We sell dryers, chillers and conveyors by catalogue to small injection moulding shops. They now ask us for a five-axis servo take-out robot with two arms, one for the part and one for the runner, so that a press can run without someone at its door.

1. Take the part from the moving mould half and the runner from between the halves, and set both down beside the press.
2. Carry 3 kg on the part arm, tooling included, and 0.5 kg on the runner arm.
3. Bolt to the top of the fixed platen with six M16 screws: two rows of three, 52 mm apart along the press, the rows 296 mm apart across it.
4. Measured along the press from the middle of those holes, the part tool reaches from 450 to 750 mm and the runner arm from 250 to 580 mm. Below the platen's top, the part tool reaches 500 mm and the runner arm 450 mm. Travel across the press is at least 1,100 mm.
5. With both arms up, the bare arms clear the platen's top by 100 mm.
6. Go down 600 mm within 1 s, and across 1,100 mm within 1.5 s.
7. Turn the part from upright to flat before release. Customers' tooling mounts on four M6 holes on a 50 mm square.
8. Run from one phase, 220 V, 3 kW, and air at 0.5 MPa. Connect to the press by Euromap 67. Neither arm may fall when power is lost.
9. Stay within 1.6 m along the press, 2.2 m across it and 1.3 m above the platen, and weigh at most 230 kg.
10. Work three shifts at a 15 s cycle. Belts and drives must be changeable with the robot on the press.
11. We expect 400 a year. Works cost should stay under USD 6,500.

The designer's answer:

**What the carriage weighs and where it hangs**

The robot stands on six bolts at one side of the press and reaches more than a metre across it, so the worst static case is the loaded carriage at the far end. I estimate 110 kg for everything that crosses the press, with cables and part. The worst shock is that mass meeting an end stop at full speed. The arms hang up to 0.84 m to one side of the traverse beam, which twists it.

**Five axes for the money**

The cost aim decides the layout. Two arms could each have a beam with its own rails and belt. I put both on one crosswise beam with one top rail, one front rail and one fixed belt. The price is that the arms cannot pass each other: the controller keeps their centres 225 mm apart, and a bumper stands between them. The arms are mirror images, so I make most carriage plates symmetrical through their thickness; the same piece turned over serves the other arm.

For drives, a rack would need grease above the mould. A travelling belt loop with its motor at the beam's end cannot drive two arms separately. So every motor pulls on an open belt clamped at both ends: two idlers press the belt round the pulley. The belt bends backward there, which its high-flex cords allow round 50 mm, so the idlers are 50 mm.

The part needs only two attitudes, so the wrist has an air cylinder and no sixth servo.

**Holding the far end still**

The traverse beam is a steel box section, 190 × 75 × 6 mm. Alone, I = (190 × 75³ − 178 × 63³)/12 = 3.0 million mm⁴, and 1,080 N at 1,146 mm from the foot bends it 0.9 mm. That is small as a static figure, but it means about 17 Hz with 110 kg on it, and the carriage stops there every cycle. Two 6 mm cheeks therefore rise from the foot and run under the beam to y = 1,400 mm. Near the foot the joined section has about 52 million mm⁴. They are flat laser-cut plates, which is cheap stiffness at 400 a year; a casting would need patterns and still need machining.

The crosswise beam is an 80 × 60 × 6 mm box. With both arms far out it bends about 0.3 mm at the outer arm. The overhang twists the carriage with about 355 N m. On rails 144 mm apart that is 2.5 kN per side, or with the weight up to about 1.5 kN on one of the four size 20 blocks, each rated at 21 kN.

Welding moves steel by more than a rail tolerates, so the rail seats are milled 1 mm deep after welding and left bare of paint.

**750 mm of stroke under a 1.3 m ceiling**

A one-piece arm must still be held in its guides when it is down. Its top would then stand about 1.47 m above the platen when raised. That breaks the height limit, so each arm telescopes in two stages of 375 mm. The motor drives the first stage. An endless belt over two sheaves on that stage is clamped with one strand to the carriage and the other to the second stage, which therefore moves twice as far. A second motor per arm would do the same with more mass and cost.

The first stage weighs about 5 kg; the second, with hand and part, about 7 kg. At the lift belt the weight counts as (5 + 2 × 7) × 9.81 = 186 N. A 400 W servo (1.27 N m) through 7:1 on a 24-tooth pulley gives 1.27 × 7 × 0.95/0.0191 = 440 N continuously and 1.3 kN at peak. Its 1.5 N m brake holds 1.5 × 7/0.0191 = 550 N, three times the load, so the arms stay up without power.

Tool speed is 2 × 857 = 1.7 m/s. The same motor through 5:1 gives each crosswise axis 320 N for 23 kg. The traverse takes 750 W: 450 N and 1.6 m/s.

Both stages are aluminium extrusions, because each gram in the second stage counts four times in the lift's inertia. Screw ports in the section carry the end plates.

**Stops**

At 1.6 m/s, 110 kg carries 140 J. The polyurethane traverse buffers give 25 mm, so the force may rise to 2 × 140/0.025 = 11 kN. That puts 11,000 × 29/3,230 = 99 MPa on the end post's root, under the 240 MPa yield of 6061-T6. Both posts' screws and the base foot are still to be worked out.

**Making 400 a year**

Frames are sawn section and laser-cut plate, welded and powder-coated. Covers and trays are bent sheet with clinched nuts. Plates and blocks of 6061 aluminium are cut from stock and drilled on the mill. Idlers, sheaves and axles are turned. Only shapes that sheet cannot take get moulds: the beam's end caps and the two control-box bezels, with 3 mm walls and 1° draft. The bezels are flame-retardant because they enclose the drives. I buy rails, servos, gearboxes, belts, chains, valves, wrist cylinder and runner gripper.

**Leads that move**

With the drives in a floor cabinet, every motor and encoder lead would pass through the longest chain. I put controller, contactor and supply on the carriage, on the side away from the arms, where they also offset some of the overhang. The traverse chain then carries only mains, interlock, pendant lead and air. Two chains in a tray feed the arm carriages, and one over each arm takes air tubes and a switch lead to the hand. The valves and their board sit in a box on that tray.

**Building and servicing it**

The base is welded, milled and coated first, then rails, blocks, carriage and traverse belt. The crosswise beam and both arm carriages follow. Each arm is built on the bench and joined to its carriage before its lift belt is closed. The boxes, the crosswise tray and the chains of the arms come last. Open belts end in screwed clamps with take-up screws, and the traverse drive lifts out from above. The endless belt needs the second stage taken off, but not the robot.

**Check against the brief**

- Taking and setting down: the part tool faces the moving half, the runner fingers hang between the halves, and the traverse carries both aside. To be tried on a press.
- Two arms, five servo axes: met.
- Payload: the lift carries 3 kg by calculation. Upright, the wrist holds 402 N × 25 mm = 10 N m. Rising at 15 m/s², 3 kg may stand out no more than 10/(3 × 25) = 0.13 m from its pivot; larger tooling must be lighter or rise more gently. Whether customers' tooling keeps within that is a question for the buyer, not yet answered. The runner gripper's hold on 0.5 kg is to be tested.
- Platen holes: met, two rows of three, 52 mm apart, the rows 296 mm apart.
- Reach along the press: met, 400 to 830 mm for the tool (450 to 750 asked) and 217 to 647 mm for the runner jaws (250 to 580), each only when the other arm makes room.
- Depth: met, 593 mm at the wrist pivot (500 asked) and 503 mm at the runner fingertips (450). Traverse: met, 1,290 mm (1,100).
- Clearance with arms up: met, 119 mm under the upright tool plate and about 110 mm while it swings (100 asked).
- Speed: with the rated force, 600 mm takes about 0.35 + 0.11 = 0.5 s. Crossing 1,100 mm takes 0.69 + 0.39 = 1.1 s. Both are to be timed.
- Part turned through 90°, four M6 on 50 mm: met.
- Supply: the motors are rated at 750 + 4 × 400 = 2,350 W; the draw from the mains is to be measured. Air: met at 0.5 MPa. The Euromap 67 interlock is wired as far as the base socket; the lead from there to the press is still to be added and tested. Arms held without power: met by the brakes, 550 N against 186 N.
- Size: met, about 1.40 × 1.93 × 1.17 m over both ends of travel (1.6 × 2.2 × 1.3 allowed). Mass: about 200 kg estimated, to be weighed.
- Three shifts at a 15 s cycle: the cycle and the life of belts and guides are to be tested. Changing belts and drives on the press: each comes off without unbolting the base, but this is to be tried.
- Cost: not costed; parts, moulds and labour must be priced against USD 6,500 before release.

Some weak spots stay open. At full depth the tool sways about 2 mm in a hard crosswise start, from the second stage alone, so the controller must let it settle before gripping; how long is to be worked out. The product arm's upright chain has 390 mm of fixed run for 388 mm of movement, so its foot must be set to the bought chain's link pitch. The upper lift stop has only 4 mm of give before metal meets metal. A full-speed overrun upward, about 12 J, needs a mean 12/0.004 = 3 kN there, which a 20 mm buffer is unlikely to give. The stop post and switch must make room for a longer squeeze, and the overrun is then to be tested.

design.py (build123d, millimetres) builds the pieces and their assembly, and ends with product, the parts list, where each made piece names the folder of its shop programs. Its other words: bodies: what moves as one, the first standing still; joins: how the copies of a body hold; joints: a tree, each at 0 in the pose drawn; stops: copies that meet at the end of a range; loops: pins that close a linkage; couples: gears, screws, belts and cables; cables: drawn only; order: each copy with the way it comes from, and how far; show: about six seconds of the product at work; stands: false if it is held, hung or bolted down; mounted: what a wall, door or bench holds; slings: cloth or cord fast to two bodies; edge: stands at a table's edge; part_of: the larger machine; yearly: how many are made in a year; spec: the ratings, loads, sizes and flows of such a product; drives: what moves each axis; tools: tool points with their payload; tolerances: datums, sizes and fits that matter, by piece. Part 1 of 5:

FILE: design.py
"""Five-axis servo take-out robot for injection moulding machines, with a product arm and a runner arm."""
import math
from contextlib import contextmanager
from itertools import product as every
from typing import NamedTuple

from build123d import *


RIGHT, LEFT, BACK, FRONT, UP, DOWN = (1, 0, 0), (-1, 0, 0), (0, 1, 0), (0, -1, 0), (0, 0, 1), (0, 0, -1)


def along(point, way, distance):
    return tuple(p + w * distance for p, w in zip(point, way))


def against(way):
    return tuple(-w for w in way)


def about(centre, half):
    return centre - half, centre + half


def middle(span):
    return (span[0] + span[1]) / 2


def size(span):
    return span[1] - span[0]


def grid(x, y, z):
    return list(every(*[v if isinstance(v, (tuple, list)) else (v,) for v in (x, y, z)]))


# ---------------------------------------------------------------- standards
PITCH = {3: 0.5, 4: 0.7, 5: 0.8, 6: 1, 8: 1.25, 10: 1.5, 12: 1}  # M12 is the fine thread of switches and air fittings
CLEAR = {3: 3.4, 4: 4.5, 5: 5.5, 6: 6.6, 8: 9}
SHEET_PLAY = 0.3  # added to the clearance holes of bent and moulded pieces
COUNTERBORE = {4: 8, 5: 10, 6: 11, 8: 15}
CAP_HEAD = {3: (5.5, 3, 2.5), 4: (7, 4, 3), 5: (8.5, 5, 4), 6: (10, 6, 5), 8: (13, 8, 6)}  # ISO 4762: across, high, key
BUTTON_HEAD = {3: (5.7, 1.65, 2), 4: (7.6, 2.2, 2.5), 5: (9.5, 2.75, 3), 6: (10.5, 3.3, 4)}  # ISO 7380
BEARING_BORE, BEARING_D, BEARING_W, BEARING_RING = 15, 28, 7, 19.2  # 6902
BEARING_SEAT = BEARING_D - 0.01  # M7: the outer rings turn, so they are pressed
DOWEL_D, DOWEL_L, DOWEL_OUT = 6, 20, 9  # ISO 2338
GROMMET_HOLE, GROMMET_WALL, GROMMET_LIP = 14, 2.5, 1.5
WASHER_BORE, WASHER_D, WASHER_T = 6.4, 18, 1.6  # ISO 7093 M6
CLINCH_HOLE, CLINCH_SHANK, CLINCH_D, CLINCH_H = 5.4, 1.4, 8, 2  # self-clinching nut M4
SHEET, THIN_SHEET, PLATE, LEAD_IN = 2, 1.5, 12, 0.5
SEAT_DEPTH, SEAT_W, SEAT_RUN_OUT = 1, 20.2, 9  # the milled seats of the size 20 guides, left bare of paint


class Screws(NamedTuple):
    """A set of screws: way is where the shanks point, grip runs from under the heads to the thread's mouth."""
    head: str
    d: int
    length: int
    way: tuple
    grip: float
    seats: list


class Guide(NamedTuple):
    rail_w: float
    rail_h: float
    screw: int
    sunk: float
    block_w: float
    block_l: float
    block_h: float
    block_holes: tuple  # along the rail, and across it
    thread_depth: float

    @property
    def hole_offsets(self):
        return list(every(*[about(0, pitch / 2) for pitch in self.block_holes]))

    @property
    def screw_grip(self):
        return self.rail_h - self.sunk


HG20 = Guide(20, 17.5, 5, 8.5, 44, 92, 30, (50, 32), 6)  # HIWIN HGH20HA, the long block: C 21 kN
EG20 = Guide(20, 15.5, 5, 8.5, 42, 69, 28, (32, 32), 7)  # HIWIN EG20
HG15 = Guide(15, 15, 4, 5.3, 34, 61.4, 28, (26, 26), 6)  # HIWIN HG15
RAIL_PITCH = 60


def rail_holes(span):
    count = math.ceil(size(span) / RAIL_PITCH)
    return [middle(span) + RAIL_PITCH * (k - (count - 1) / 2) for k in range(count)]


# ---------------------------------------------------------------- belt drives
BELT_PITCH, BELT_T, TOOTH_H, TOOTH_ROOM = 5, 1.5, 2.1, 1.2  # HTD 5M, 3.6 over its teeth; BELT_T is its back. Belts and pulleys are drawn without teeth
GROOVE_W, GROOVE_DEPTH = 3, 2.2  # they take the belt's teeth where it is clamped
IDLER_D, IDLER_LIP = 50, 1  # high-flex cords may be bent backward round 50
AXLE_SHOULDER, AXLE_PLAY, AXLE_STUD, AXLE_RELIEF = 18, 0.15, 10, (7.7, 2)  # an idler's axle is screwed into its plate by an M10 stud, at 30 N m
MOTOR_FLANGE = 7


class Servo(NamedTuple):
    side: float
    length: float
    pilot: float
    circle: float
    screw: int
    shaft: float
    shaft_l: float
    torque: float


class Drive(NamedTuple):
    """Servo, gearbox, pulley and two idlers on one plate. rise runs from the belt's back to the pulley's axis, idler_gap along the belt from there to each idler."""
    motor: Servo
    ratio: int
    gearbox_l: float
    angled: bool
    pilot: float
    circle: float
    screw: int
    shaft: float
    plate: float
    belt_w: float
    teeth: int
    rise: float
    idler_gap: float
    collar: float
    foot: tuple  # the flange of an idler's axle: diameter, and across its flats

    @property
    def pitch_r(self):
        return self.teeth * BELT_PITCH / (2 * math.pi)

    @property
    def pulley_r(self):
        return round(self.pitch_r - 0.57, 1)

    @property
    def roller_w(self):
        return self.belt_w + 4

    @property
    def belt_at(self):
        return self.collar - IDLER_LIP + self.roller_w / 2

    @property
    def stud_l(self):
        return self.plate - 0.5

    @property
    def pin_l(self):
        return self.collar + self.roller_w - 2 * IDLER_LIP + AXLE_PLAY

    @property
    def newtons(self):
        return round(self.motor.torque * self.ratio * 0.95 / self.pitch_r * 1000, -1)

    @property
    def speed(self):
        return round(self.teeth * BELT_PITCH * 3000 / 60 / self.ratio)


TRAVERSE = Drive(Servo(80, 120, 70, 90, 6, 19, 35, 2.39), 5, 72, False, 60, 70, 6, 20, 16, 30, 32, 107, 30, 9, (40, 36))
CROSS = Drive(Servo(60, 98, 50, 70, 5, 14, 30, 1.27), 5, 72, False, 40, 52, 5, 14, PLATE, 20, 24, 70, 30, 8, (32, 27))
LIFT = Drive(Servo(60, 130, 50, 70, 5, 14, 30, 1.27), 7, 62, True, 40, 52, 5, 14, PLATE, 20, 24, 27, 48, 8, (32, 27))
ANGLE_SEAT = 50  # from the right-angle gearbox's output axis to its motor flange


class Mount(NamedTuple):
    """Where a drive sits: at is the pulley's axis on the plate's pulley side, rise points away from the belt's run."""
    drive: Drive
    at: tuple
    out: tuple
    rise: tuple

    def spot(self, rise, run, out=0):
        return along(along(along(self.at, self.rise, rise), tuple(Vector(self.out).cross(Vector(self.rise))), run), self.out, out)

    @property
    def idlers(self):
        return [self.spot(IDLER_D / 2 - self.drive.rise, s) for s in about(0, self.drive.idler_gap)]

    @property
    def gearbox_screws(self):
        corner = about(0, self.drive.circle / 8 ** 0.5)
        return Screws("Cap", self.drive.screw, self.drive.plate + self.drive.screw + 3, against(self.out), self.drive.plate, [self.spot(a, b) for a, b in every(corner, corner)])

    @property
    def idler_screws(self):
        return axle_screws(self.idlers, self.out, self.drive)


def axle_screws(feet, out, drive):
    """Each keeps an idler's bearings on its axle."""
    return Screws("Button", 6, 12, against(out), WASHER_T, [along(p, out, drive.pin_l + WASHER_T) for p in feet])


BUFFER_D, BUFFER_L, LONG_BUFFER_L, BUFFER_STUD = 20, 20, 25, 10
BIG_BUFFER_D, BIG_BUFFER_L, BIG_BUFFER_THREAD = 30, 40, 8  # each gives 25 mm
CLAMP_T, CLAMP_EDGE = 6, 6
CHAIN_WALL, CHAIN_TONGUE, CHAIN_HOLE = 1.5, 20, 11  # enclosed energy chains; their links' seams are left off


class Chain(NamedTuple):
    """An energy chain: section, diameter over the bend, and the straight lengths of its fixed and moving runs."""
    width: float
    thick: float
    across: float
    fixed: float
    moving: float


class Clamp(NamedTuple):
    """A belt clamp: spread runs from the belt's middle to each row of screws."""
    belt_w: float
    length: float
    screw: int
    spread: float

    @property
    def width(self):
        return 2 * (self.spread + self.screw)

    @property
    def holes(self):
        """From its middle: along the belt and across it."""
        return about(0, self.length / 2 - CLAMP_EDGE), about(0, self.spread)


def tooth_lines(centre, run, across, span, length):
    """Ends of the tooth grooves in a clamp's face; span lies across the belt."""
    count = round(length / BELT_PITCH) - 1
    return [[along(along(centre, run, BELT_PITCH * (k - (count - 1) / 2)), across, s) for s in span] for k in range(count)]


CLAMP_L = 40
WIDE_CLAMP, CROSS_CLAMP, LIFT_CLAMP = Clamp(TRAVERSE.belt_w, CLAMP_L, 5, 21), Clamp(CROSS.belt_w, CLAMP_L, 4, 15), Clamp(LIFT.belt_w, CLAMP_L, 4, 13)


# ---------------------------------------------------------------- base and traverse beam; origin: middle of the foot's underside
FOOT_W, FOOT_L, FOOT_T = 166, 342, 15
PLATEN_HOLE, PLATEN_HOLES = 18, grid((-52, 0, 52), (-148, 148), 0)  # for M16
BASE_T, CHEEK_X = 6, 80
BEAM_W, BEAM_Y, BEAM_Z, BEAM_WALL, BEAM_R = 190, (-230, 1545), (374, 449), 6, 8
CHEEK_END = 1400
CHEEK = [(-168, FOOT_T), (168, FOOT_T), (200, 136, 25), (CHEEK_END, 266, 5), (CHEEK_END, BEAM_Z[0]), (-78, BEAM_Z[0])]
WEB_Y, TIE_Y, TIE_H = (-76, 100), (750, CHEEK_END - 8), 50  # rear web and ties
RAIL_X, RAIL_Z, TRAVERSE_RAIL = 72, BEAM_Z[1] - SEAT_DEPTH, (-150, 1515)
TRAVERSE_RANGE, TRAVERSE_OVERRUN = (-50, 1240), 3  # the buffers stand so far beyond the range
TRAVERSE_RAIL_SCREWS = Screws("Cap", 5, 16, DOWN, HG20.screw_grip, grid(about(0, RAIL_X), rail_holes(TRAVERSE_RAIL), RAIL_Z + HG20.screw_grip))
EYE_THREAD, BEAM_EYES = 10, grid(38, (0, 1380), BEAM_Z[1])  # with the carriage at mid-stroke, the robot hangs level from DIN 580 eye bolts here and at the crosswise beam's tip
CARRIAGE_T, CARRIAGE_Y = 15, (-85, 219)  # the carriage plate, and the faces with which it meets the buffers
CAP_L, CAP_WALL, CAP_LAP, CAP_PLAY, CAP_DRAFT, CAP_CORNER, CAP_EDGE = 95, 3, 20, 0.3, 1, 14, 8
CAP_RECESS, CAP_RIB, CAP_PANEL, CAP_SCOOP = (120, 42, 0.6), 30, (116, 5), (15, 10)
CAP_SCREWS = Screws("Button", 4, 10, UP, CAP_WALL + CAP_PLAY, grid(about(0, 50), (BEAM_Y[0] + CAP_LAP / 2, BEAM_Y[1] - CAP_LAP / 2), BEAM_Z[0] - CAP_WALL - CAP_PLAY))
FIXTURE_HOLES = grid(0, (BEAM_Y[0] + CAP_LAP / 2, BEAM_Y[1] - CAP_LAP / 2), BEAM_Z[1])  # they hold the beam on the mill, and drain it in the paint shop
BIG_PAD_T = 12
NEAR_CLAMP_Y, FAR_CLAMP_Y, ANCHOR_TAIL, ANCHOR_SLOT = -110, 1409, 24, 6
BIG_BELT_Z = BEAM_Z[1] + BIG_PAD_T + BELT_T
END_FACE = CARRIAGE_Y[1] + TRAVERSE_RANGE[1] + TRAVERSE_OVERRUN + BIG_BUFFER_L
END_POST = (about(0, 20), (END_FACE, END_FACE + 22), (BEAM_Z[1], BEAM_Z[1] + 62))  # post and buffer are sized for the carriage at full speed, 140 J
END_FOOT = (about(0, 28), (END_FACE - 46, END_POST[1][1]), (BEAM_Z[1], BEAM_Z[1] + 16))
END_BUFFER, JACK_H, JACK_SUNK = (0, END_FACE, BEAM_Z[1] + 45), 7, 30
NEAR_CLAMP_SCREWS = Screws("Button", 5, 25, DOWN, CLAMP_T + BELT_T + BIG_PAD_T, [(b, NEAR_CLAMP_Y + a, BIG_BELT_Z + CLAMP_T) for a, b in every(*WIDE_CLAMP.holes)])
FAR_CLAMP_SCREWS = Screws("Button", 5, 18, DOWN, CLAMP_T + BELT_T, [(b, FAR_CLAMP_Y + a, BIG_BELT_Z + CLAMP_T) for a, b in every(*WIDE_CLAMP.holes)])
BIG_ANCHOR_Y = (FAR_CLAMP_Y - CLAMP_L / 2, FAR_CLAMP_Y + CLAMP_L / 2 + ANCHOR_TAIL)
BIG_PAD_TEETH, BIG_ANCHOR_TEETH = (tooth_lines(centre, run, across, about(0, TRAVERSE.belt_w / 2), CLAMP_L)
                                   for centre, run, across in (((0, 0, BIG_PAD_T), RIGHT, BACK), ((0, FAR_CLAMP_Y, BEAM_Z[1] + BIG_PAD_T), BACK, RIGHT)))
BIG_ANCHOR_SCREWS = Screws("Cap", 6, 20, DOWN, BIG_PAD_T, grid(about(0, 13), BIG_ANCHOR_Y[1] - ANCHOR_TAIL / 2, BEAM_Z[1] + BIG_PAD_T))
BIG_JACK = Screws("Cap", 5, 50, FRONT, END_FOOT[1][1] - JACK_SUNK - BIG_ANCHOR_Y[1], grid(0, END_FOOT[1][1] - JACK_SUNK, BEAM_Z[1] + JACK_H))
END_POST_SCREWS = Screws("Cap", 8, 25, DOWN, size(END_FOOT[2]), grid(about(0, 18), (END_FOOT[1][0] + 8, END_FOOT[1][0] + 31), END_FOOT[2][1]))
NEAR_FACE = CARRIAGE_Y[0] + TRAVERSE_RANGE[0] - TRAVERSE_OVERRUN - BIG_BUFFER_L
NEAR_BUFFER, HEAD_SUNK = (39, NEAR_FACE, BEAM_Z[1] + 23), 8.5
NEAR_POST = (about(NEAR_BUFFER[0], 20), (NEAR_FACE - 30, NEAR_FACE), (BEAM_Z[1], BEAM_Z[1] + 38))
NEAR_POST_SCREWS = Screws("Cap", 8, 40, DOWN, size(NEAR_POST[2]) - HEAD_SUNK, grid(about(NEAR_BUFFER[0], 10), NEAR_FACE - 10, NEAR_POST[2][1] - HEAD_SUNK))
DOG_X, DOG_Y, DOG, DOG_GAP = -40, (233, 233 + TRAVERSE_RANGE[1]), (14, 40, 10), 2
DOG_SCREWS = Screws("Cap", 4, 12, DOWN, DOG[2] - 4.5, grid(0, about(0, 12), DOG[2] - 4.5))
BEAM_DOG_SCREWS = DOG_SCREWS._replace(seats=[(DOG_X, y + s[1], BEAM_Z[1] + s[2]) for y in DOG_Y for s in DOG_SCREWS.seats])

LONG_TRAY_X, LONG_TRAY_Y, LONG_TRAY_Z, LONG_TRAY_LIP = (-210, -110), (300, 1475), 322, 24
ARM_Y, ARM_W, ARM_T, ARM_H = (340, 860, 1376), 40, 4, 50  # tray arms
TRAY_ARM_SCREWS = Screws("Cap", 6, 12, RIGHT, ARM_T, grid(-CHEEK_X - ARM_T, about(0, 10), LONG_TRAY_Z + 32))
TRAY_FLOOR_SCREWS = Screws("Button", 4, 6, DOWN, SHEET, grid(-199, about(0, 10), LONG_TRAY_Z + SHEET))
CHEEK_SCREWS = TRAY_ARM_SCREWS._replace(seats=[along(s, BACK, y) for y in ARM_Y for s in TRAY_ARM_SCREWS.seats])
LONG_TRAY_SCREWS = TRAY_FLOOR_SCREWS._replace(seats=[along(s, BACK, y) for y in ARM_Y for s in TRAY_FLOOR_SCREWS.seats])
LONG_FLOOR = LONG_TRAY_Z + SHEET
JUNCTION_Y, JUNCTION_TOP, JUNCTION_R = (540, 745), 412, 20
JUNCTION_X = (LONG_TRAY_X[0] + SHEET, LONG_TRAY_X[1] - SHEET)
JUNCTION_SCREWS = Screws("Button", 4, 6, RIGHT, SHEET, grid(LONG_TRAY_X[0], (JUNCTION_Y[0] + 40, JUNCTION_Y[1] - 40), LONG_TRAY_Z + 16))
SOCKET_Y, SOCKET_X, SOCKET_Z, SOCKET = JUNCTION_Y[0] + 3, middle(JUNCTION_X), 358, (56, 30)
SOCKET_SCREWS = Screws("Cap", 4, 8, BACK, 4, grid(about(SOCKET_X, 35), SOCKET_Y - 4, about(SOCKET_Z, 12)))
SOCKET_FOOT_SCREWS = Screws("Button", 4, 6, DOWN, SHEET, grid(about(SOCKET_X, 34), SOCKET_Y + 18, LONG_FLOOR + SHEET))
AIR_HOLE, EARTH_HOLE = grid((SOCKET_X + 28, SOCKET_X + 8), SOCKET_Y, 392)
LUG_T, STAR_T = 1, 0.6  # a serrated washer under each earth lug bites into the bare metal
EARTH_STACK = LUG_T + STAR_T
BASE_EARTH_SCREW = Screws("Cap", 5, 12, RIGHT, EARTH_STACK, grid(-CHEEK_X - EARTH_STACK, 440, 360))
REGULATOR = (-CHEEK_X - 25, 50, 255)  # middle of its ports
BOWL_D, BOWL_WINDOWS = 38, (-34, -48, -62)  # sight holes in the bowl's guard
REGULATOR_SCREWS = Screws("Cap", 5, 10, RIGHT, 2, grid(-CHEEK_X - 2, about(REGULATOR[1], 26), REGULATOR[2] + 38))

# ---------------------------------------------------------------- traverse carriage; origin: over the foot's middle, on the carriage plate
CARRIAGE_Z = RAIL_Z + HG20.block_h - SEAT_DEPTH + CARRIAGE_T
BLOCK_Y, BLOCK_SUNK, BLOCK_SEAT_W, BLOCK_SEAT_Y = (-25, 179), 7, HG20.block_w + 0.2, (CARRIAGE_Y[0], DOG_Y[0] + 21)
CARRIAGE = [(-335, -62, 6), (-192, -62, 6), (-192, -258, 4), (-168, -258, 4), (-168, -62, 6), (-100, -62, 6), (-100, CARRIAGE_Y[0], 6), (210, CARRIAGE_Y[0], 6), (210, -58, 6), (124, -58, 6), (124, CARRIAGE_Y[1], 6),
            (DOG_X + 18, CARRIAGE_Y[1], 4), (DOG_X + 18, BLOCK_SEAT_Y[1], 6), (DOG_X - 18, BLOCK_SEAT_Y[1], 6), (DOG_X - 18, CARRIAGE_Y[1], 4), (-106, CARRIAGE_Y[1], 6), (-106, 180, 6), (-200, 180, 6), (-200, 160, 6), (-335, 160, 6)]
BLOCK_SCREWS = Screws("Cap", 5, 12, DOWN, CARRIAGE_T - SEAT_DEPTH - BLOCK_SUNK, [(x + b, y + a, -BLOCK_SUNK) for x, y in every(about(0, RAIL_X), BLOCK_Y) for a, b in HG20.hole_offsets])
LUG = (about(NEAR_BUFFER[0], 10), (CARRIAGE_Y[0], CARRIAGE_Y[0] + 40), (-CARRIAGE_T - 22, -CARRIAGE_T))  # it meets the near buffer ahead of the guide blocks
LUG_SCREWS = Screws("Cap", 8, 25, UP, size(LUG[2]) - HEAD_SUNK, grid(middle(LUG[0]), about(middle(LUG[1]), 10), LUG[2][0] + HEAD_SUNK))
DRIVE_Y = 66
TRAVERSE_MOUNT = Mount(TRAVERSE, (-TRAVERSE.belt_at, DRIVE_Y, BIG_BELT_Z + TRAVERSE.rise - CARRIAGE_Z), RIGHT, UP)
BRACKET_X, BRACKET_HALF, BRACKET_TONGUE, BRACKET_Z = (-TRAVERSE.belt_at - TRAVERSE.plate, -TRAVERSE.belt_at), 72, 51, (-26, 119)
DRIVE_WINDOW = ((BRACKET_X[0] - 2, 28), about(DRIVE_Y, 57))
BRACKET_EAR = (51, 14)
BRACKET_SCREWS = Screws("Cap", 8, 25, DOWN, BRACKET_EAR[1], grid(middle(BRACKET_X), about(DRIVE_Y, 64), BRACKET_EAR[1]))  # the drive lifts out from above
HANGING_HOLES = grid((-260, 108), 40, 0)  # they hold the plate on the mill and in the paint shop
SWITCH_D, SWITCH_L, SWITCH_HOLE, SWITCH_NUT = 12, 50, 12.5, 6  # inductive, M12 x 1
TRAVERSE_SWITCH = (DOG_X, DOG_Y[0], BEAM_Z[1] + DOG[2] + DOG_GAP - CARRIAGE_Z)  # a flush type, behind the guide blocks and three ranges clear of the beam
LONG_CHAIN_X, LONG_BEND_Y = -153, 850
LONG_CHAIN = Chain(74, 30, CARRIAGE_Z - CARRIAGE_T - LONG_FLOOR, 130, 675)
CABLE_WINDOW, CABLE_SLOT = (about(SOCKET_X, 32), about(135, 15)), (about(SOCKET_X, 26), about(135, 8))  # in the plate, and in the control box's floor

CROSS_BEAM_X, CROSS_BEAM_Y, CROSS_BEAM_Z, CROSS_BEAM_R = (-100, 1045), (139, CARRIAGE_Y[1]), (-SEAT_DEPTH, 60 - SEAT_DEPTH), 6  # its root bridges both traverse rails, and its tip lies behind the product arm
CROSS_TOP = CROSS_BEAM_Z[1]
BEAM_SEAT, BEAM_SEAT_R = ((CROSS_BEAM_X[0] - 12, 140), (CROSS_BEAM_Y[0], DOG_Y[0] + 34)), 10  # milled in the carriage plate, in one plane for the beam and the traverse switch
CROSS_BEAM_SCREWS = Screws("Cap", 8, 16, DOWN, BEAM_WALL, grid((-RAIL_X, 44, 114), about(middle(CROSS_BEAM_Y), 18), CROSS_BEAM_Z[0] + BEAM_WALL))
CROSS_BEAM_DOWELS = grid((-30, 104), middle(CROSS_BEAM_Y), CROSS_BEAM_Z[0])
CROSS_EYE = (CROSS_BEAM_X[1] - 30, 200, CROSS_TOP)
CROSS_RAIL, TOP_RAIL_Y, FRONT_RAIL_Z = (69, 939), 197, 32
TOP_RAIL_Z, FRONT_RAIL_Y = CROSS_TOP - SEAT_DEPTH, CROSS_BEAM_Y[0] + SEAT_DEPTH
TOP_RAIL_SCREWS = Screws("Cap", 5, 16, DOWN, EG20.screw_grip, grid(rail_holes(CROSS_RAIL), TOP_RAIL_Y, TOP_RAIL_Z + EG20.screw_grip))
FRONT_RAIL_SCREWS = TOP_RAIL_SCREWS._replace(way=BACK, seats=grid(rail_holes(CROSS_RAIL), FRONT_RAIL_Y - EG20.screw_grip, FRONT_RAIL_Z))
CROSS_BELT_Y, PAD_T, ROOT_CLAMP_X = 163, 8, 16
CROSS_BELT_Z = CROSS_TOP + PAD_T + BELT_T
CROSS_ANCHOR_TAIL = 18  # short, to leave the product arm's idler room in an overrun
ANCHOR_X = (CROSS_BEAM_X[1] - 3 - CROSS_ANCHOR_TAIL - CLAMP_L, CROSS_BEAM_X[1] - 3)
TIP_CLAMP_X = ANCHOR_X[0] + CLAMP_L / 2
ROOT_CLAMP_SCREWS = Screws("Button", 4, 22, DOWN, CLAMP_T + BELT_T + PAD_T, [(ROOT_CLAMP_X + a, CROSS_BELT_Y + b, CROSS_BELT_Z + CLAMP_T) for a, b in every(*CROSS_CLAMP.holes)])
TIP_CLAMP_SCREWS = Screws("Button", 4, 14, DOWN, CLAMP_T + BELT_T, [(TIP_CLAMP_X + a, CROSS_BELT_Y + b, CROSS_BELT_Z + CLAMP_T) for a, b in every(*CROSS_CLAMP.holes)])
PAD_TEETH, ANCHOR_TEETH = (tooth_lines(centre, RIGHT, BACK, about(0, CROSS.belt_w / 2), CLAMP_L) for centre in ((0, 0, PAD_T), (TIP_CLAMP_X, CROSS_BELT_Y, CROSS_TOP + PAD_T)))
ANCHOR_SCREWS = Screws("Cap", 5, 16, DOWN, PAD_T, grid(ANCHOR_X[1] - CROSS_ANCHOR_TAIL / 2, about(CROSS_BELT_Y, 9), CROSS_TOP + PAD_T))
JACK = Screws("Cap", 4, 16, LEFT, BASE_T + 3, grid(CROSS_BEAM_X[1] + BASE_T, CROSS_BELT_Y, CROSS_TOP + PAD_T / 2))

TRAY_BEAM_X, TRAY_BEAM_Y, TRAY_BEAM_H, TRAY_BEAM_WALL, TRAY_BEAM_R = (20, 875), (-90, -60), 80, 3, 4
TRAY_BEAM_SCREWS = Screws("Cap", 6, 12, DOWN, TRAY_BEAM_WALL, grid((72, 134, 196), middle(TRAY_BEAM_Y), TRAY_BEAM_WALL))
TRAY_X, TRAY_Y, TRAY_LIP = (-223, 905), (-255, -94), 40
STRAP_X, STRAP_W, STRAP_T, TONGUE_X = (245, 720), 25, 10, -180
STRAP_TRAY = Screws("Button", 4, 10, DOWN, SHEET, grid(about(0, 6), TRAY_Y[0] + 8.5, SHEET))
TRAY_SCREWS = STRAP_TRAY._replace(seats=[along(s, RIGHT, x) for x in STRAP_X for s in STRAP_TRAY.seats])
TONGUE_SCREWS = STRAP_TRAY._replace(seats=grid(TONGUE_X, (-228, -150), SHEET))
RUNNER_CHAIN_Y, RUNNER_BEND_X, RUNNER_CHAIN = -207, 518, Chain(70, 30, 172, 338, 224)
PRODUCT_CHAIN_Y, PRODUCT_BEND_X, PRODUCT_CHAIN = -132, 800, Chain(70, 30, 172, 585, 52)

VALVE_X, VALVE_TOP, VALVE_R = (TRAY_X[0], 190), 171, 22
PANEL_Y, PANEL_FLANGE, PANEL_FOOT = TRAY_Y[1] - SHEET, 24, 38
VALVE_FRONT = TRAY_Y[0] + SHEET + 0.5
PANEL_SCREWS = Screws("Button", 4, 6, DOWN, SHEET, grid((-205, -100, 165), TRAY_Y[1] - 30, 2 * SHEET))
VALVE_COVER_SCREWS = Screws("Button", 4, 6, DOWN, THIN_SHEET, grid(about(middle(VALVE_X), 147), TRAY_Y[1] - 14, VALVE_TOP))
LOOM_WINDOW = ((-84, -34), (12, 46))
BOARD, BOARD_T, BOARD_AT, BOARD_HOLES, SPACER_L = (150, 80), 1.6, (-120, 105), (140, 70), 10
BOARD_PLUGS = {"controller": (45, -12), "valves": (45, 32), "runner switch": (-56, -32), "grip switch": (-41, -32), "product switch": (-26, -32), "wrist switches": (-11, -32),
               "vacuum switch": (-56, 32), "pressure switch": (-41, 32)}
BOARD_SCREWS = Screws("Button", 3, 6, BACK, BOARD_T, grid(about(BOARD_AT[0], BOARD_HOLES[0] / 2), PANEL_Y - SPACER_L - BOARD_T, about(BOARD_AT[1], BOARD_HOLES[1] / 2)))
SPACER_SCREWS = Screws("Button", 3, 6, FRONT, SHEET, [(x, TRAY_Y[1], z) for x, y, z in BOARD_SCREWS.seats])
MANIFOLD_X, MANIFOLD_Z, MANIFOLD_D = (10, 120), (85, 145), 60
AIR_SWITCH, AIR_SWITCH_PORTS = (16, 24, 30), {"pressure switch": 0, "vacuum switch": 3}  # on the manifold's inlet and on its ejector
AIR_INLET = (LONG_CHAIN_X + 25, PANEL_Y - MANIFOLD_D + 14, 0)
MANIFOLD_SCREWS = Screws("Button", 4, 10, BACK, 5, grid((MANIFOLD_X[0] - 7, MANIFOLD_X[1] + 7), PANEL_Y - 5, about(middle(MANIFOLD_Z), 20)))

BOX_X, BOX_Y, BOX_TRAY_H = (-342, -10), (-88, 166), 80
HOOD_Z, HOOD_SLOPE, HOOD_R, HOOD_RIGHT_Z = (63, 271), 3, 17, 116
HOOD_X = (BOX_X[0] - THIN_SHEET, BOX_X[1] + THIN_SHEET)
BEZEL_WALL, BEZEL_D, BEZEL_LAP, BEZEL_EDGE, BEZEL_APRON, APRON_X, SHUT_OFF = 3, 36, 8, 7, 12, (-317, -35), 4
BEZEL_SEAM = (1.5, 24, 0.6)  # it rises from the apron's left corner
REAR_APRON_X = (APRON_X[0], CROSS_BEAM_X[0] - 12)
HOOD_Y = (BOX_Y[0] - BEZEL_WALL + BEZEL_D - BEZEL_LAP, BOX_Y[1] + BEZEL_WALL - BEZEL_D + BEZEL_LAP)
WELL_D, WELL_DEPTH, WELL_IN, TIE_BAR_D = 14, 18, 15, 10
VENT_D, VENT_PITCH, VENT_AT, VENT_COLUMNS, VENT_ROWS = 11.5, 19, (-293, 159), 7, 4
LOUVRE, LOUVRE_AT, LOUVRE_PITCH = (26, 4), (-78, 177), 8
REAR_LOUVRES = grid([-296 + 34 * k for k in range(4)], [168 - LOUVRE_PITCH * k for k in range(9)], 0)  # too narrow for a finger


def hood_top(x):
    return HOOD_Z[1] + (x - HOOD_X[0]) * math.tan(math.radians(HOOD_SLOPE))


WELLS = [(x, hood_top(x) - WELL_IN) for x in (HOOD_X[0] + WELL_IN, HOOD_X[1] - WELL_IN)]
TIE_BAR_Y = (BOX_Y[0] + WELL_DEPTH, BOX_Y[1] - WELL_DEPTH)
WELL_SCREWS = Screws("Cap", 5, 12, BACK, BEZEL_WALL, [(x, TIE_BAR_Y[0] - BEZEL_WALL, z) for x, z in WELLS])
APRON_SCREWS = Screws("Button", 4, 8, BACK, BEZEL_WALL, grid((APRON_X[0] + 20, VALVE_X[0] - 17), BOX_Y[0] - BEZEL_WALL, HOOD_Z[0] - 3))  # both beside the valve box, where a key reaches them
REAR_WELL_SCREWS = WELL_SCREWS._replace(way=FRONT, seats=[(x, sum(BOX_Y) - y, z) for x, y, z in WELL_SCREWS.seats])
REAR_APRON_SCREWS = APRON_SCREWS._replace(way=FRONT, seats=grid(about(middle(REAR_APRON_X), 70), BOX_Y[1] + BEZEL_WALL, HOOD_Z[0] - 3))
HOOD_SCREWS = Screws("Button", 4, 6, RIGHT, THIN_SHEET, grid(HOOD_X[0], about(middle(BOX_Y), 60), HOOD_Z[0] + 8))
PARTITION_X, PARTITION_TOP = BRACKET_X[1], 150  # the wall between the electrics and the traverse belt
PARTITION_SCREWS = Screws("Button", 4, 10, LEFT, SHEET, grid(PARTITION_X + SHEET, about(DRIVE_Y, 39), (40, 90)))
CONTROLLER = ((-320, -110), (-56, 20), (SHEET, 215))
BACK_SOCKETS = {"24 V": -304, "mains": -270, "coil": -252, "encoder": -220, "motor": -191, "interlock": -160, "pendant": -143, "switch": -122}
SWITCH_INLET = (BACK_SOCKETS["switch"], BOX_Y[1], 36)
SUPPLY = ((-332, -292), (48, 138), (SHEET, 127))
CONTACTOR = ((-286, -244), (62, 138), (SHEET, 88))
EAR, EAR_T = 14, 3
CONTROLLER_SCREWS = Screws("Cap", 5, 16, DOWN, EAR_T + SHEET, grid(CONTROLLER[0][0] - EAR / 2, about(middle(CONTROLLER[1]), 30), SHEET + EAR_T) + grid(CONTROLLER[0][1] + EAR / 2, (-2, 13), SHEET + EAR_T))
SUPPLY_SCREWS, CONTACTOR_SCREWS = (CONTROLLER_SCREWS._replace(seats=grid(middle(x), (y[0] - EAR / 2, y[1] + EAR / 2), SHEET + EAR_T)) for x, y, z in (SUPPLY, CONTACTOR))
EARTH_SCREW = Screws("Cap", 5, 12, DOWN, SHEET + EARTH_STACK, grid(-222, 148, SHEET + EARTH_STACK))
HOOD_EARTH_SCREW = Screws("Cap", 5, 12, LEFT, THIN_SHEET + EARTH_STACK, grid(HOOD_X[1], 40, 252))
FAN, FAN_T, FAN_AT, FAN_HOLES, GUARD_T = 80, 25, (-250, 130), 71.5, 2
FAN_SCREWS = Screws("Button", 4, 35, BACK, FAN_T + GUARD_T, grid(about(FAN_AT[0], FAN_HOLES / 2), CONTROLLER[1][0] - FAN_T - GUARD_T, about(FAN_AT[1], FAN_HOLES / 2)))
SHIELD_X, SHIELD_Y, SHIELD_TOP, SHIELD_WALL_X, SHIELD_NOTCH = (-3, 112), (11, 203), 240, 87, (69, 190)
SHIELD_SCREWS = Screws("Cap", 5, 10, DOWN, SHEET, grid((38, 72), SHIELD_Y[0] - 16, SHEET))

# ---------------------------------------------------------------- an arm, drawn fully raised; origin: on the first stage's middle, level with the carriage plate
# x points toward the other arm. The product arm is the runner arm's mirror image.
RUNNER_X, PRODUCT_X, RUNNER_DROP = 182, 760, 12
RUNNER_RANGE, PRODUCT_RANGE, STAGE_STROKE = (0, 430), (-353, 77), 375  # the arms share one beam: the controller keeps them 225 apart, 2 short of the bumper
ARM_PLATE_Y = (FRONT_RAIL_Y - EG20.block_h - PLATE, FRONT_RAIL_Y - EG20.block_h)
ARM_PLATE_X, ARM_STOP_X = -120, -100  # its outer edge, and the step in that which meets the crosswise buffer
ARM_PLATE = [(ARM_STOP_X, 8, 4), (66, 8, 4), (66, 60, 4), (46, 76, 6), (46, 110, 6), (30, 126, 6), (30, 235, 4), (-62, 235, 2), (-62, 188, 6), (ARM_PLATE_X, 188, 4), (ARM_PLATE_X, 100, 6), (ARM_STOP_X, 60, 6)]
POST_L, POST_W, POST_H, POST_BUFFER, CROSS_OVERRUN = 32, 36, 43, CROSS_BEAM_Y[0] - middle(ARM_PLATE_Y), 2  # the crosswise stops
POST_SCREWS = Screws("Cap", 6, 50, DOWN, POST_H, grid(-8, about(0, 11), POST_H))  # from the middle of the post's face
POST_REACH = -ARM_STOP_X + CROSS_OVERRUN + LONG_BUFFER_L
CROSS_POSTS = ((RUNNER_X + RUNNER_RANGE[0] - POST_REACH, RIGHT), (PRODUCT_X + PRODUCT_RANGE[1] + POST_REACH, LEFT))
CROSS_POST_SCREWS = POST_SCREWS._replace(way=BACK, seats=[along((x, CROSS_BEAM_Y[0] - POST_H, FRONT_RAIL_Z + b), way, a) for x, way in CROSS_POSTS for a, b, _ in POST_SCREWS.seats])
FRONT_BLOCK_X, TOP_BLOCK_X = (-50, 32), 21
FRONT_BLOCK_SCREWS = Screws("Cap", 5, 18, BACK, PLATE, [(x + a, ARM_PLATE_Y[0], FRONT_RAIL_Z + b) for x in FRONT_BLOCK_X for a, b in EG20.hole_offsets])
DECK = ((-13, 44), (ARM_PLATE_Y[1], 220), (TOP_RAIL_Z + EG20.block_h, TOP_RAIL_Z + EG20.block_h + 20))
TOP_BLOCK_SCREWS = Screws("Cap", 5, 25, DOWN, size(DECK[2]), [(TOP_BLOCK_X + a, TOP_RAIL_Y + b, DECK[2][1]) for a, b in EG20.hole_offsets])
DECK_SCREWS = Screws("Cap", 6, 25, BACK, PLATE, grid((18, 36), ARM_PLATE_Y[0], middle(DECK[2])))
BUMPER_AT, BUMPER_D, BUMPER_L, STRIKER_D, STRIKER_L = (DECK[0][1], 160, middle(DECK[2])), 25, 45, 16, 90
CROSS_MOUNT = Mount(CROSS, (-85, CROSS_BELT_Y + CROSS.belt_at, CROSS_BELT_Z + CROSS.rise), FRONT, UP)
MOTOR_PLATE_Y, MOTOR_PLATE_Z = (CROSS_MOUNT.at[1], CROSS_MOUNT.at[1] + PLATE), (76, 186)
BRIDGE = (about(CROSS_MOUNT.at[0] - 2, 28), (ARM_PLATE_Y[1], MOTOR_PLATE_Y[0]), (166, MOTOR_PLATE_Z[1]))
BRIDGE_SCREWS = Screws("Cap", 6, 25, BACK, PLATE, grid(about(middle(BRIDGE[0]), 10), ARM_PLATE_Y[0], middle(BRIDGE[2])))
MOTOR_PLATE_SCREWS = BRIDGE_SCREWS._replace(way=FRONT, seats=[(x, MOTOR_PLATE_Y[1], z) for x, y, z in BRIDGE_SCREWS.seats])
BRIDGE_DOWELS, MOTOR_PLATE_DOWELS = (grid(about(middle(BRIDGE[0]), 21), y, middle(BRIDGE[2])) for y in BRIDGE[1])  # they take the torque of the belt's pull
LIFT_MOUNT = Mount(LIFT, (-3, ARM_PLATE_Y[0], 138), FRONT, RIGHT)
LIFT_BELT_X, LIFT_BELT_Y = LIFT_MOUNT.at[0] - LIFT.rise, ARM_PLATE_Y[0] - LIFT.belt_at

STAGE_X, STAGE_Y, STAGE_Z, STAGE_WALL, STAGE_PAD = (-20, 20), (-7, 63), (-42, 638), 4, 7
STAGE_FRONT_WALL = 5
STAGE_SEAT, STAGE_SEAT_W = 0.5, HG15.rail_w + 0.2  # the rails' seats are milled into the extrusion's sides, down to STAGE_X
STAGE_FACE = STAGE_X[1] + STAGE_SEAT
STAGE_PORTS, PORT_D, PORT_BOSS, BELT_GUARD = [(-4, 1), (-4, 55)], 5, 6, (15, 3)
OUTER_RAIL_Y, OUTER_RAIL, INNER_RAIL_Y, INNER_RAIL = 23, (52, 622), 54, (22, 592)
OUTER_RAIL_SCREWS = Screws("Cap", 4, 16, RIGHT, HG15.screw_grip, grid(STAGE_X[0] - HG15.screw_grip, OUTER_RAIL_Y, rail_holes(OUTER_RAIL)))
INNER_RAIL_SCREWS = OUTER_RAIL_SCREWS._replace(way=LEFT, seats=grid(STAGE_X[1] + HG15.screw_grip, INNER_RAIL_Y, rail_holes(INNER_RAIL)))
END_PLATE = ((LIFT_BELT_X - 2, STAGE_X[1] - 1), (-29, 98), (STAGE_Z[1], STAGE_Z[1] + PLATE))
END_SCREWS = Screws("Button", 6, 25, DOWN, PLATE, [(x, y, END_PLATE[2][1]) for x, y in STAGE_PORTS])
TOP_BUFFER = (-12, -18, STAGE_Z[1])  # it meets the yoke 3 past the stroke, and gives 10 before anything else touches
BELT_TAKE_UP = 3  # two screws draw the lower belt post toward its end plate, and a set screw locks it
BELT_POST = ((LIFT_BELT_X, LIFT_BELT_X + 16), about(LIFT_BELT_Y, LIFT_CLAMP.width / 2), (STAGE_Z[1] - LIFT_CLAMP.length, STAGE_Z[1]))  # short, to clear the idler
LIFT_BELT = (STAGE_Z[0] + BELT_TAKE_UP, STAGE_Z[1])
BELT_POST_SCREWS = Screws("Button", 5, 25, DOWN, PLATE, grid(middle(BELT_POST[0]), about(LIFT_BELT_Y, 6.5), END_PLATE[2][1]))
LOCK_SCREW = Screws("Set", 5, 16, DOWN, 0, grid(BELT_POST[0][1] - 3.5, LIFT_BELT_Y, STAGE_Z[1] - BELT_TAKE_UP + 16))
LIFT_CLAMP_SCREWS = Screws("Button", 4, 16, RIGHT, CLAMP_T + BELT_T, [(LIFT_BELT_X - BELT_T - CLAMP_T, LIFT_BELT_Y + b, middle(BELT_POST[2]) + a) for a, b in every(*LIFT_CLAMP.holes)])


def at_foot(screws, raised=0):
    """The same screws at the first stage's lower end."""
    return screws._replace(way=(*screws.way[:2], -screws.way[2]), seats=[(x, y, sum(STAGE_Z) - z + raised) for x, y, z in screws.seats])


SHEAVE_D, SHEAVE_RIM, SHEAVE_FLANGE, SHEAVE_COLLAR, SHEAVE_Z, DOUBLING_W = 56, 60, 1.5, 2, (-13, 627), 15
SHEAVE_W = DOUBLING_W + 4
SHEAVE_PIN_L = SHEAVE_COLLAR + SHEAVE_W - 2 * IDLER_LIP + AXLE_PLAY
UPPER_SHEAVE_SCREW = Screws("Button", 6, 30, LEFT, SHEAVE_PIN_L + WASHER_T, grid(STAGE_FACE + SHEAVE_PIN_L + WASHER_T, INNER_RAIL_Y, SHEAVE_Z[1]))
LOWER_SHEAVE_SCREW = Screws("Button", 6, 35, LEFT, UPPER_SHEAVE_SCREW.grip + STAGE_SEAT + STAGE_PAD, [(x, y, SHEAVE_Z[0]) for x, y, z in UPPER_SHEAVE_SCREW.seats])
SHEAVE_NUT = (about(STAGE_X[1] - STAGE_PAD - 5, 5), about(INNER_RAIL_Y - 0.5, 5), (SHEAVE_Z[0] - 20, SHEAVE_Z[0] + 6))  # a screw draws the lower sheave down its slot
SHEAVE_JACK = Screws("Button", 4, 30, UP, SHEAVE_NUT[2][0] - STAGE_Z[0] + PLATE, grid(middle(SHEAVE_NUT[0]), middle(SHEAVE_NUT[1]), STAGE_Z[0] - PLATE))
DOUBLING_X = about(STAGE_FACE + SHEAVE_COLLAR - IDLER_LIP + SHEAVE_W / 2, DOUBLING_W / 2)
STRAND_R = SHEAVE_D / 2 + TOOTH_H  # the belt rides on its teeth
FRONT_STRAND, REAR_STRAND = INNER_RAIL_Y - STRAND_R - BELT_T, INNER_RAIL_Y + STRAND_R  # the front faces of its back

SIDE_PLATE = ((STAGE_X[0] - HG15.block_h - PLATE, STAGE_X[0] - HG15.block_h), (-30, ARM_PLATE_Y[0]), (62, 235))
SIDE_PLATE_SCREWS = Screws("Cap", 6, 25, FRONT, PLATE, grid(middle(SIDE_PLATE[0]), ARM_PLATE_Y[1], (78, 150, 222)))
SIDE_PLATE_DOWELS = grid(middle(SIDE_PLATE[0]), ARM_PLATE_Y[0], (100, 200))
OUTER_BLOCK_Z, OILER_H = (95, 195), 14
OUTER_BLOCK_SCREWS = Screws("Cap", 4, 16, RIGHT, PLATE, [(SIDE_PLATE[0][0], OUTER_RAIL_Y + b, z + a) for z in OUTER_BLOCK_Z for a, b in HG15.hole_offsets])
YOKE, YOKE_WINDOW = ((SIDE_PLATE[0][1], 23), (SIDE_PLATE[1][0], -12), (118, SIDE_PLATE[2][1])), ((-34, 4), (142, 213))
YOKE_SCREWS = Screws("Cap", 6, 25, RIGHT, PLATE, grid(SIDE_PLATE[0][0], middle(YOKE[1]), (129, 224)))
SHELF_Z = (YOKE[2][0] - 10, YOKE[2][0])
SHELF_SCREWS = Screws("Cap", 5, 20, UP, size(SHELF_Z), grid((-22, 15), middle(YOKE[1]), SHELF_Z[0]))
JAW_X, JAW_T, JAW_L, JAW_SCREW_X = (22, 47), 8, 40, 43
JAW_HEEL = BELT_T - 0.2  # screwed down on its heel, a jaw squeezes the belt's back by 0.2, with seven teeth fully in their grooves
STRAND_POST, POST_JAW_Z = (JAW_X, (-5, FRONT_STRAND), (SHELF_Z[1], 250)), 180
JAW_TEETH = tooth_lines((0, 0, 0), UP, RIGHT, (JAW_X[0] - GROOVE_W, DOUBLING_X[1] + 0.2), JAW_L)
STRAND_POST_SCREWS = SHELF_SCREWS._replace(seats=grid(32, about(middle(STRAND_POST[1]), 7), SHELF_Z[0]))
POST_JAW_SCREWS = Screws("Cap", 4, 35, BACK, size(STRAND_POST[1]), grid(JAW_SCREW_X, STRAND_POST[1][0], about(POST_JAW_Z, 12)))
ARM_SWITCH, SWITCH_GAP = (35, middle(YOKE[1])), 6
LIFT_STOP_T, LIFT_STOP_REACH = 16, 16
LIFT_STOP = (about(0, 42), (STAGE_Y[0] - 25, STAGE_Y[0]), (SHELF_Z[0] - 1 - BUFFER_L - LIFT_STOP_T, SHELF_Z[0] - 1 - BUFFER_L))
LIFT_STOP_SCREWS = Screws("Cap", 5, 30, BACK, size(LIFT_STOP[1]), grid(about(0, 12.5), LIFT_STOP[1][0], middle(LIFT_STOP[2])))
LIFT_STOP_BUFFER = (0, STAGE_Y[0] - LIFT_STOP_REACH, LIFT_STOP[2][1])
STOP_POST, STOP_POST_H = (-36, middle(YOKE[1]), LIFT_STOP[2][1]), 16  # in an overrun it meets the shelf before the stop reaches the switch

SLIDE_X, SLIDE_Y, SLIDE_Z, SLIDE_WALL = (STAGE_X[1] + HG15.block_h, STAGE_X[1] + HG15.block_h + 30), (33, 90), (-116, 650), 4  # the second stage
SLIDE_PORTS, SLIDE_GROOVE = [(middle(SLIDE_X), 54), (middle(SLIDE_X), 82.5)], ((45.5, 49.5), 1.5)
HAND_RISE = {"runner": 0, "product": 45}  # the product arm's second stage ends higher, over the wrist
STAGE_CAP_Z = (SLIDE_Z[1], SLIDE_Z[1] + 4)
STAGE_CAP_SCREWS = Screws("Button", 6, 16, DOWN, size(STAGE_CAP_Z), [(x, y, STAGE_CAP_Z[1]) for x, y in SLIDE_PORTS])
INNER_BLOCK_Z = (490, 554)
INNER_BLOCK_SCREWS = Screws("Cap", 4, 8, LEFT, SLIDE_WALL, [(SLIDE_X[0] + SLIDE_WALL, INNER_RAIL_Y + b, z + a) for z in INNER_BLOCK_Z for a, b in HG15.hole_offsets])
STRAND_BLOCK = ((JAW_X[0], SLIDE_X[0]), (REAR_STRAND - 18, REAR_STRAND), about(432, JAW_L / 2 + 4))
BLOCK_TEETH = [[along(p, (0, REAR_STRAND, middle(STRAND_BLOCK[2])), 1) for p in line] for line in JAW_TEETH]
STRAND_BLOCK_SCREWS = Screws("Cap", 4, 12, LEFT, SLIDE_WALL, grid(SLIDE_X[0] + SLIDE_WALL, middle(STRAND_BLOCK[1]) - 4, about(middle(STRAND_BLOCK[2]), 19)))
BLOCK_JAW_SCREWS = Screws("Button", 4, 25, BACK, size(STRAND_BLOCK[1]), grid(JAW_SCREW_X, STRAND_BLOCK[1][0], about(middle(STRAND_BLOCK[2]), 12)))
HAND_Z, HAND_AT = (SLIDE_Z[0] - PLATE, SLIDE_Z[0]), (35, 16)
HAND_PLATE = [(12, -5, 4), (SLIDE_X[1] + 12, -5, 4), (SLIDE_X[1] + 12, 50, 4), (SLIDE_X[1], 70, 6), (SLIDE_X[1], SLIDE_Y[1], 2), (SLIDE_X[0], SLIDE_Y[1], 2), (SLIDE_X[0], 50, 6), (12, 38, 4)]
HAND_PLATE_SCREWS = Screws("Cap", 6, 25, UP, PLATE, [(x, y, HAND_Z[0]) for x, y in SLIDE_PORTS])
HAND_SCREWS = Screws("Cap", 5, 25, DOWN, PLATE, grid(HAND_AT[0], about(HAND_AT[1], 11), HAND_Z[1]))
TUBE_X, TUBE_Y, TUBE_Z, TUBE_WINDOW = middle(SLIDE_X), 42.5, 496, (21, 10)  # where the air tubes and the switch lead run in the second stage, and enter it

CHAIN_FOOT_Z = {"runner": 190, "product": 180}  # each upright chain's fixed run outlasts the stroke and the buffer's give
CHAIN_HEAD_Z, HANGER_Z = 524, (481, 560)
RUNNER_LOOP_X, RUNNER_LOOP_Y, RUNNER_LOOP_Z = (48, 86), (-137, SLIDE_Y[0] - SHEET), 584
PRODUCT_LOOP_X, PRODUCT_LOOP_Y, PRODUCT_LOOP_Z = (50, 110), (-163, 17), 570
RUNNER_LOOP = Chain(size(RUNNER_LOOP_X), 25, size(RUNNER_LOOP_Y), RUNNER_LOOP_Z - CHAIN_FOOT_Z["runner"], RUNNER_LOOP_Z - CHAIN_HEAD_Z + 2 * RUNNER_DROP)
PRODUCT_LOOP = Chain(size(PRODUCT_LOOP_X), 28, size(PRODUCT_LOOP_Y), PRODUCT_LOOP_Z - CHAIN_FOOT_Z["product"], PRODUCT_LOOP_Z - CHAIN_HEAD_Z)
RUNNER_POST_TOP, PRODUCT_POST_TOP, POST_WING, POST_FOOT, POST_FLANGE = 250, 268, 26, 28, 50
POST_SLOT_Z, POST_SLOT_H = (150, 160), 5.5
CHAIN_TOP = SHEET + RUNNER_CHAIN.across
RUNNER_POST_SCREWS, PRODUCT_POST_SCREWS = (Screws("Cap", 5, 10, DOWN, SHEET, grid(about(middle(x), size(x) / 2 - 9), y[0] + 17, SHELF_Z[1] + SHEET))
                                           for x, y in ((RUNNER_LOOP_X, RUNNER_LOOP_Y), (PRODUCT_LOOP_X, PRODUCT_LOOP_Y)))
HANGER_SCREWS = Screws("Button", 4, 6, LEFT, SHEET, grid(SLIDE_X[1] + SHEET, 72, (HANGER_Z[0] + 36, SLIDE_Z[1] - 12)))


def chain_screws(mouth, run, outward, across, spread, length=4, packing=0):
    """Two screws through the end link's tongue, from inside the bend; mouth is the middle of the run's outer face at its end."""
    seat = along(along(mouth, run, CHAIN_HOLE), outward, -CHAIN_WALL)
    return Screws("Button", 4, length, outward, CHAIN_WALL + packing, [along(seat, across, s) for s in about(0, spread)])


LONG_CHAIN_FOOT = chain_screws((LONG_CHAIN_X, LONG_BEND_Y - LONG_CHAIN.fixed, LONG_FLOOR), FRONT, DOWN, RIGHT, 26, 6)
LONG_CHAIN_HEAD = chain_screws((LONG_CHAIN_X, LONG_BEND_Y - LONG_CHAIN.moving, -CARRIAGE_T), FRONT, UP, RIGHT, 26, 10)
RUNNER_CHAIN_FOOT = chain_screws((RUNNER_BEND_X - RUNNER_CHAIN.fixed, RUNNER_CHAIN_Y, SHEET), LEFT, DOWN, BACK, 24, 6)
PRODUCT_CHAIN_FOOT = chain_screws((PRODUCT_BEND_X - PRODUCT_CHAIN.fixed, PRODUCT_CHAIN_Y, SHEET), LEFT, DOWN, BACK, 24, 6)
RUNNER_CHAIN_HEAD = chain_screws((RUNNER_BEND_X - RUNNER_CHAIN.moving - RUNNER_X, RUNNER_CHAIN_Y, CHAIN_TOP), LEFT, UP, BACK, 24, 6)
PRODUCT_CHAIN_HEAD = chain_screws((PRODUCT_X - PRODUCT_BEND_X + PRODUCT_CHAIN.moving, PRODUCT_CHAIN_Y, CHAIN_TOP), RIGHT, UP, BACK, 24, 6)
RUNNER_LOOP_FOOT = chain_screws((middle(RUNNER_LOOP_X), RUNNER_LOOP_Y[0], CHAIN_FOOT_Z["runner"]), DOWN, FRONT, RIGHT, 5, 6)
PRODUCT_LOOP_FOOT = chain_screws((middle(PRODUCT_LOOP_X), PRODUCT_LOOP_Y[0], CHAIN_FOOT_Z["product"]), DOWN, FRONT, RIGHT, 20, 6)
RUNNER_LOOP_HEAD = chain_screws((middle(RUNNER_LOOP_X), RUNNER_LOOP_Y[1], CHAIN_HEAD_Z), DOWN, BACK, RIGHT, 5, 8, SHEET)
PRODUCT_LOOP_HEAD = chain_screws((PRODUCT_LOOP_X[1] - 15, PRODUCT_LOOP_Y[1], CHAIN_HEAD_Z), DOWN, BACK, RIGHT, 5, 6)

# ---------------------------------------------------------------- wrist; origin: its pivot
FORK_R, FORK_W, FORK_H, FORK_SLOT, FORK_SLOT_H = 13, 42, 252, 20.4, 50
CYLINDER_PIVOT, EAR_R, EAR_SLOT_X = (-52, 236), 11, -36
KNUCKLE_W, KNUCKLE_R, KNUCKLE_FACE, CRANK, CRANK_R, CRANK_W = 20, 13, 22, 23, 8.5, 9.8
PIN_D, BUSH_D, PIN_PLAY, PIN_SLACK, PIN_HEAD, PIN_END = 10, 12, 0.04, 0.3, 2, 2
CLIP_GROOVE, CLIP_D, CLIP_T = 8, 16, 1  # DIN 6799
CRANK_BUSH_L, BUSH_FIT = 8, 0.03
TOOL_KEY, TOOL_KEY_W, TOOL_SUNK = 2, KNUCKLE_W + 0.12, 3  # the knuckle is let into the tool plate's back, and the screws into its face
TOOL_PLATE, TOOL_HOLES = ((KNUCKLE_FACE - TOOL_KEY, KNUCKLE_FACE + 6), about(0, 36), (-38, 32)), 50
TOOL_DOWELS = grid(TOOL_PLATE[0][0], about(0, TOOL_HOLES / 2), middle(TOOL_PLATE[2]))  # they locate the suction frame
TOOL_SCREWS = Screws("Button", 5, 12, LEFT, TOOL_PLATE[0][1] - TOOL_SUNK - KNUCKLE_FACE, grid(TOOL_PLATE[0][1] - TOOL_SUNK, 0, about(0, 8)))
BOLT_FLATS, BOLT_HEAD, BOLT_NUT = 8, 3.5, 2.7  # ISO 4017 and ISO 4035, M5
UPRIGHT_STOP = Screws("Hexagon", 5, 16, LEFT, TOOL_PLATE[0][0] - BOLT_HEAD - FORK_R, grid(TOOL_PLATE[0][0] - BOLT_HEAD, -(FORK_W + FORK_SLOT) / 4, 26))  # it sets the upright; the clevis sets the 90 degrees
VACUUM_PORT = (0, FORK_W / 2, 80)
FORK_SCREWS = HAND_SCREWS._replace(seats=grid(0, about(0, 11), FORK_H + PLATE))
CYLINDER_REACH = math.dist(CYLINDER_PIVOT, (-CRANK, -CRANK))
CYLINDER_BORE, CYLINDER_STROKE, CYLINDER_OUT, CYLINDER_D, CYLINDER_SPAN = 32, 50, 46, 36, (16, 140)  # upright, the rod is 46 out and still pushes
CYLINDER_NOSE, PISTON_HOME, PISTON_T, ROD_D, ROD_THREAD, ROD_PITCH, ROD_NUT_H = (24, 20), 44, 14, 12, 24, 1.25, 5
CLEVIS_L, CLEVIS_W = 40, 20  # ISO 8140 M10 x 1.25
ROD_END = CYLINDER_REACH - CLEVIS_L + 17
REED, REED_Z = (8, 8, 24), (PISTON_HOME + PISTON_T / 2, PISTON_HOME + PISTON_T / 2 + CYLINDER_OUT)  # a switch beside the piston at each end of the swing

# ---------------------------------------------------------------- sprue gripper; origin: middle of its top face
GRIPPER, GRIP_STROKE, JAW_LUG, FINGER_W, FINGER_T, FINGER_L = (26, 50, 66), 5, (10, 6, 18), 15, 6, 50
PINION_R = 3
FINGER_SCREWS = Screws("Cap", 3, 10, FRONT, FINGER_T, grid(0, GRIP_STROKE + JAW_LUG[1] + FINGER_T, (-GRIPPER[2] - 6, -GRIPPER[2] - 14)))
FINGER_TOP = -GRIPPER[2] - 1
FINGER_FACE = (FINGER_TOP - FINGER_L, FINGER_TOP - JAW_LUG[2] - 2)
FINGER_TEETH, FINGER_TOOTH_H = [3 * k for k in range(-2, 3)], 1.3  # V-grooves across the sprue
GRIP_SWITCH = ((GRIPPER[0] / 2, GRIPPER[0] / 2 + 6), about(-8, 4), (-52, -28))  # it closes when the jaws stop short, on a sprue


# ================================================================ features
def outline(*corners):
    """A sketch through corners (u, v) or (u, v, radius)."""
    with BuildSketch() as sketch:
        Polygon(*[c[:2] for c in corners], align=None)
        for corner in corners:
            if len(corner) > 2 and corner[2]:
                fillet(sketch.vertices().sort_by_distance((*corner[:2], 0))[0], corner[2])
    return sketch.sketch


def panel(u, v, radius=0):
    return outline((u[0], v[0], radius), (u[1], v[0], radius), (u[1], v[1], radius), (u[0], v[1], radius))


def oblong(centre, length, width, angle=0):
    with BuildSketch() as sketch:
        with Locations(centre):
            SlotOverall(length, width, rotation=angle)
    return sketch.sketch


def folded(thickness, *corners):
    """The section of bent sheet that lies to the left of the line through corners; a third number is a bend's inside radius."""
    points = [Vector(*c[:2]) for c in corners]
    ways = [(b - a).normalized() for a, b in zip(points, points[1:])]
    lefts = [Vector(-w.Y, w.X) for w in ways]
    near, far = [], []
    for k, point in enumerate(points):
        before, after = lefts[max(k - 1, 0)], lefts[min(k, len(lefts) - 1)]
        other = point + (before + after) * (thickness / (1 + before.dot(after)))
        turn, radius = before.cross(after).Z, corners[k][2] if len(corners[k]) > 2 else thickness
        near.append((point.X, point.Y, (radius + thickness * (turn > 0)) * (abs(turn) > 0.01)))
        far.append((other.X, other.Y, (radius + thickness * (turn < 0)) * (abs(turn) > 0.01)))
    return outline(*near, *far[::-1])


def slab(sketch, way, span, mode=Mode.ADD):
    """Extrudes a sketch along RIGHT (it is drawn in y, z), BACK (x, z) or UP (x, y)."""
    plane = {RIGHT: Plane.YZ.offset(span[0]), BACK: Plane.XZ.offset(-span[0]), UP: Plane.XY.offset(span[0])}[way]
    extrude(plane * sketch, amount=size(span), dir=way, mode=mode)


def cut(sketch, way, span):
    slab(sketch, way, span, Mode.SUBTRACT)


def box(x, y, z, mode=Mode.ADD):
    with Locations((middle(x), middle(y), middle(z))):
        Box(abs(size(x)), abs(size(y)), abs(size(z)), mode=mode)


def rods(d, points, way, length, mode=Mode.ADD):
    with Locations(*[Plane(origin=p, z_dir=way).location for p in points]):
        Cylinder(d / 2, length, align=(Align.CENTER, Align.CENTER, Align.MIN), mode=mode)


def rod(d, span, mode=Mode.ADD):
    rods(d, [(0, 0, span[0])], UP, size(span), mode)


def holes(d, points, way, depth):
    rods(d, points, way, depth, Mode.SUBTRACT)


def lead_ins(d, points, way):
    with Locations(*[Plane(origin=p, z_dir=way).location for p in points]):
        Cone(d / 2 + LEAD_IN, d / 2, LEAD_IN, align=(Align.CENTER, Align.CENTER, Align.MIN), mode=Mode.SUBTRACT)
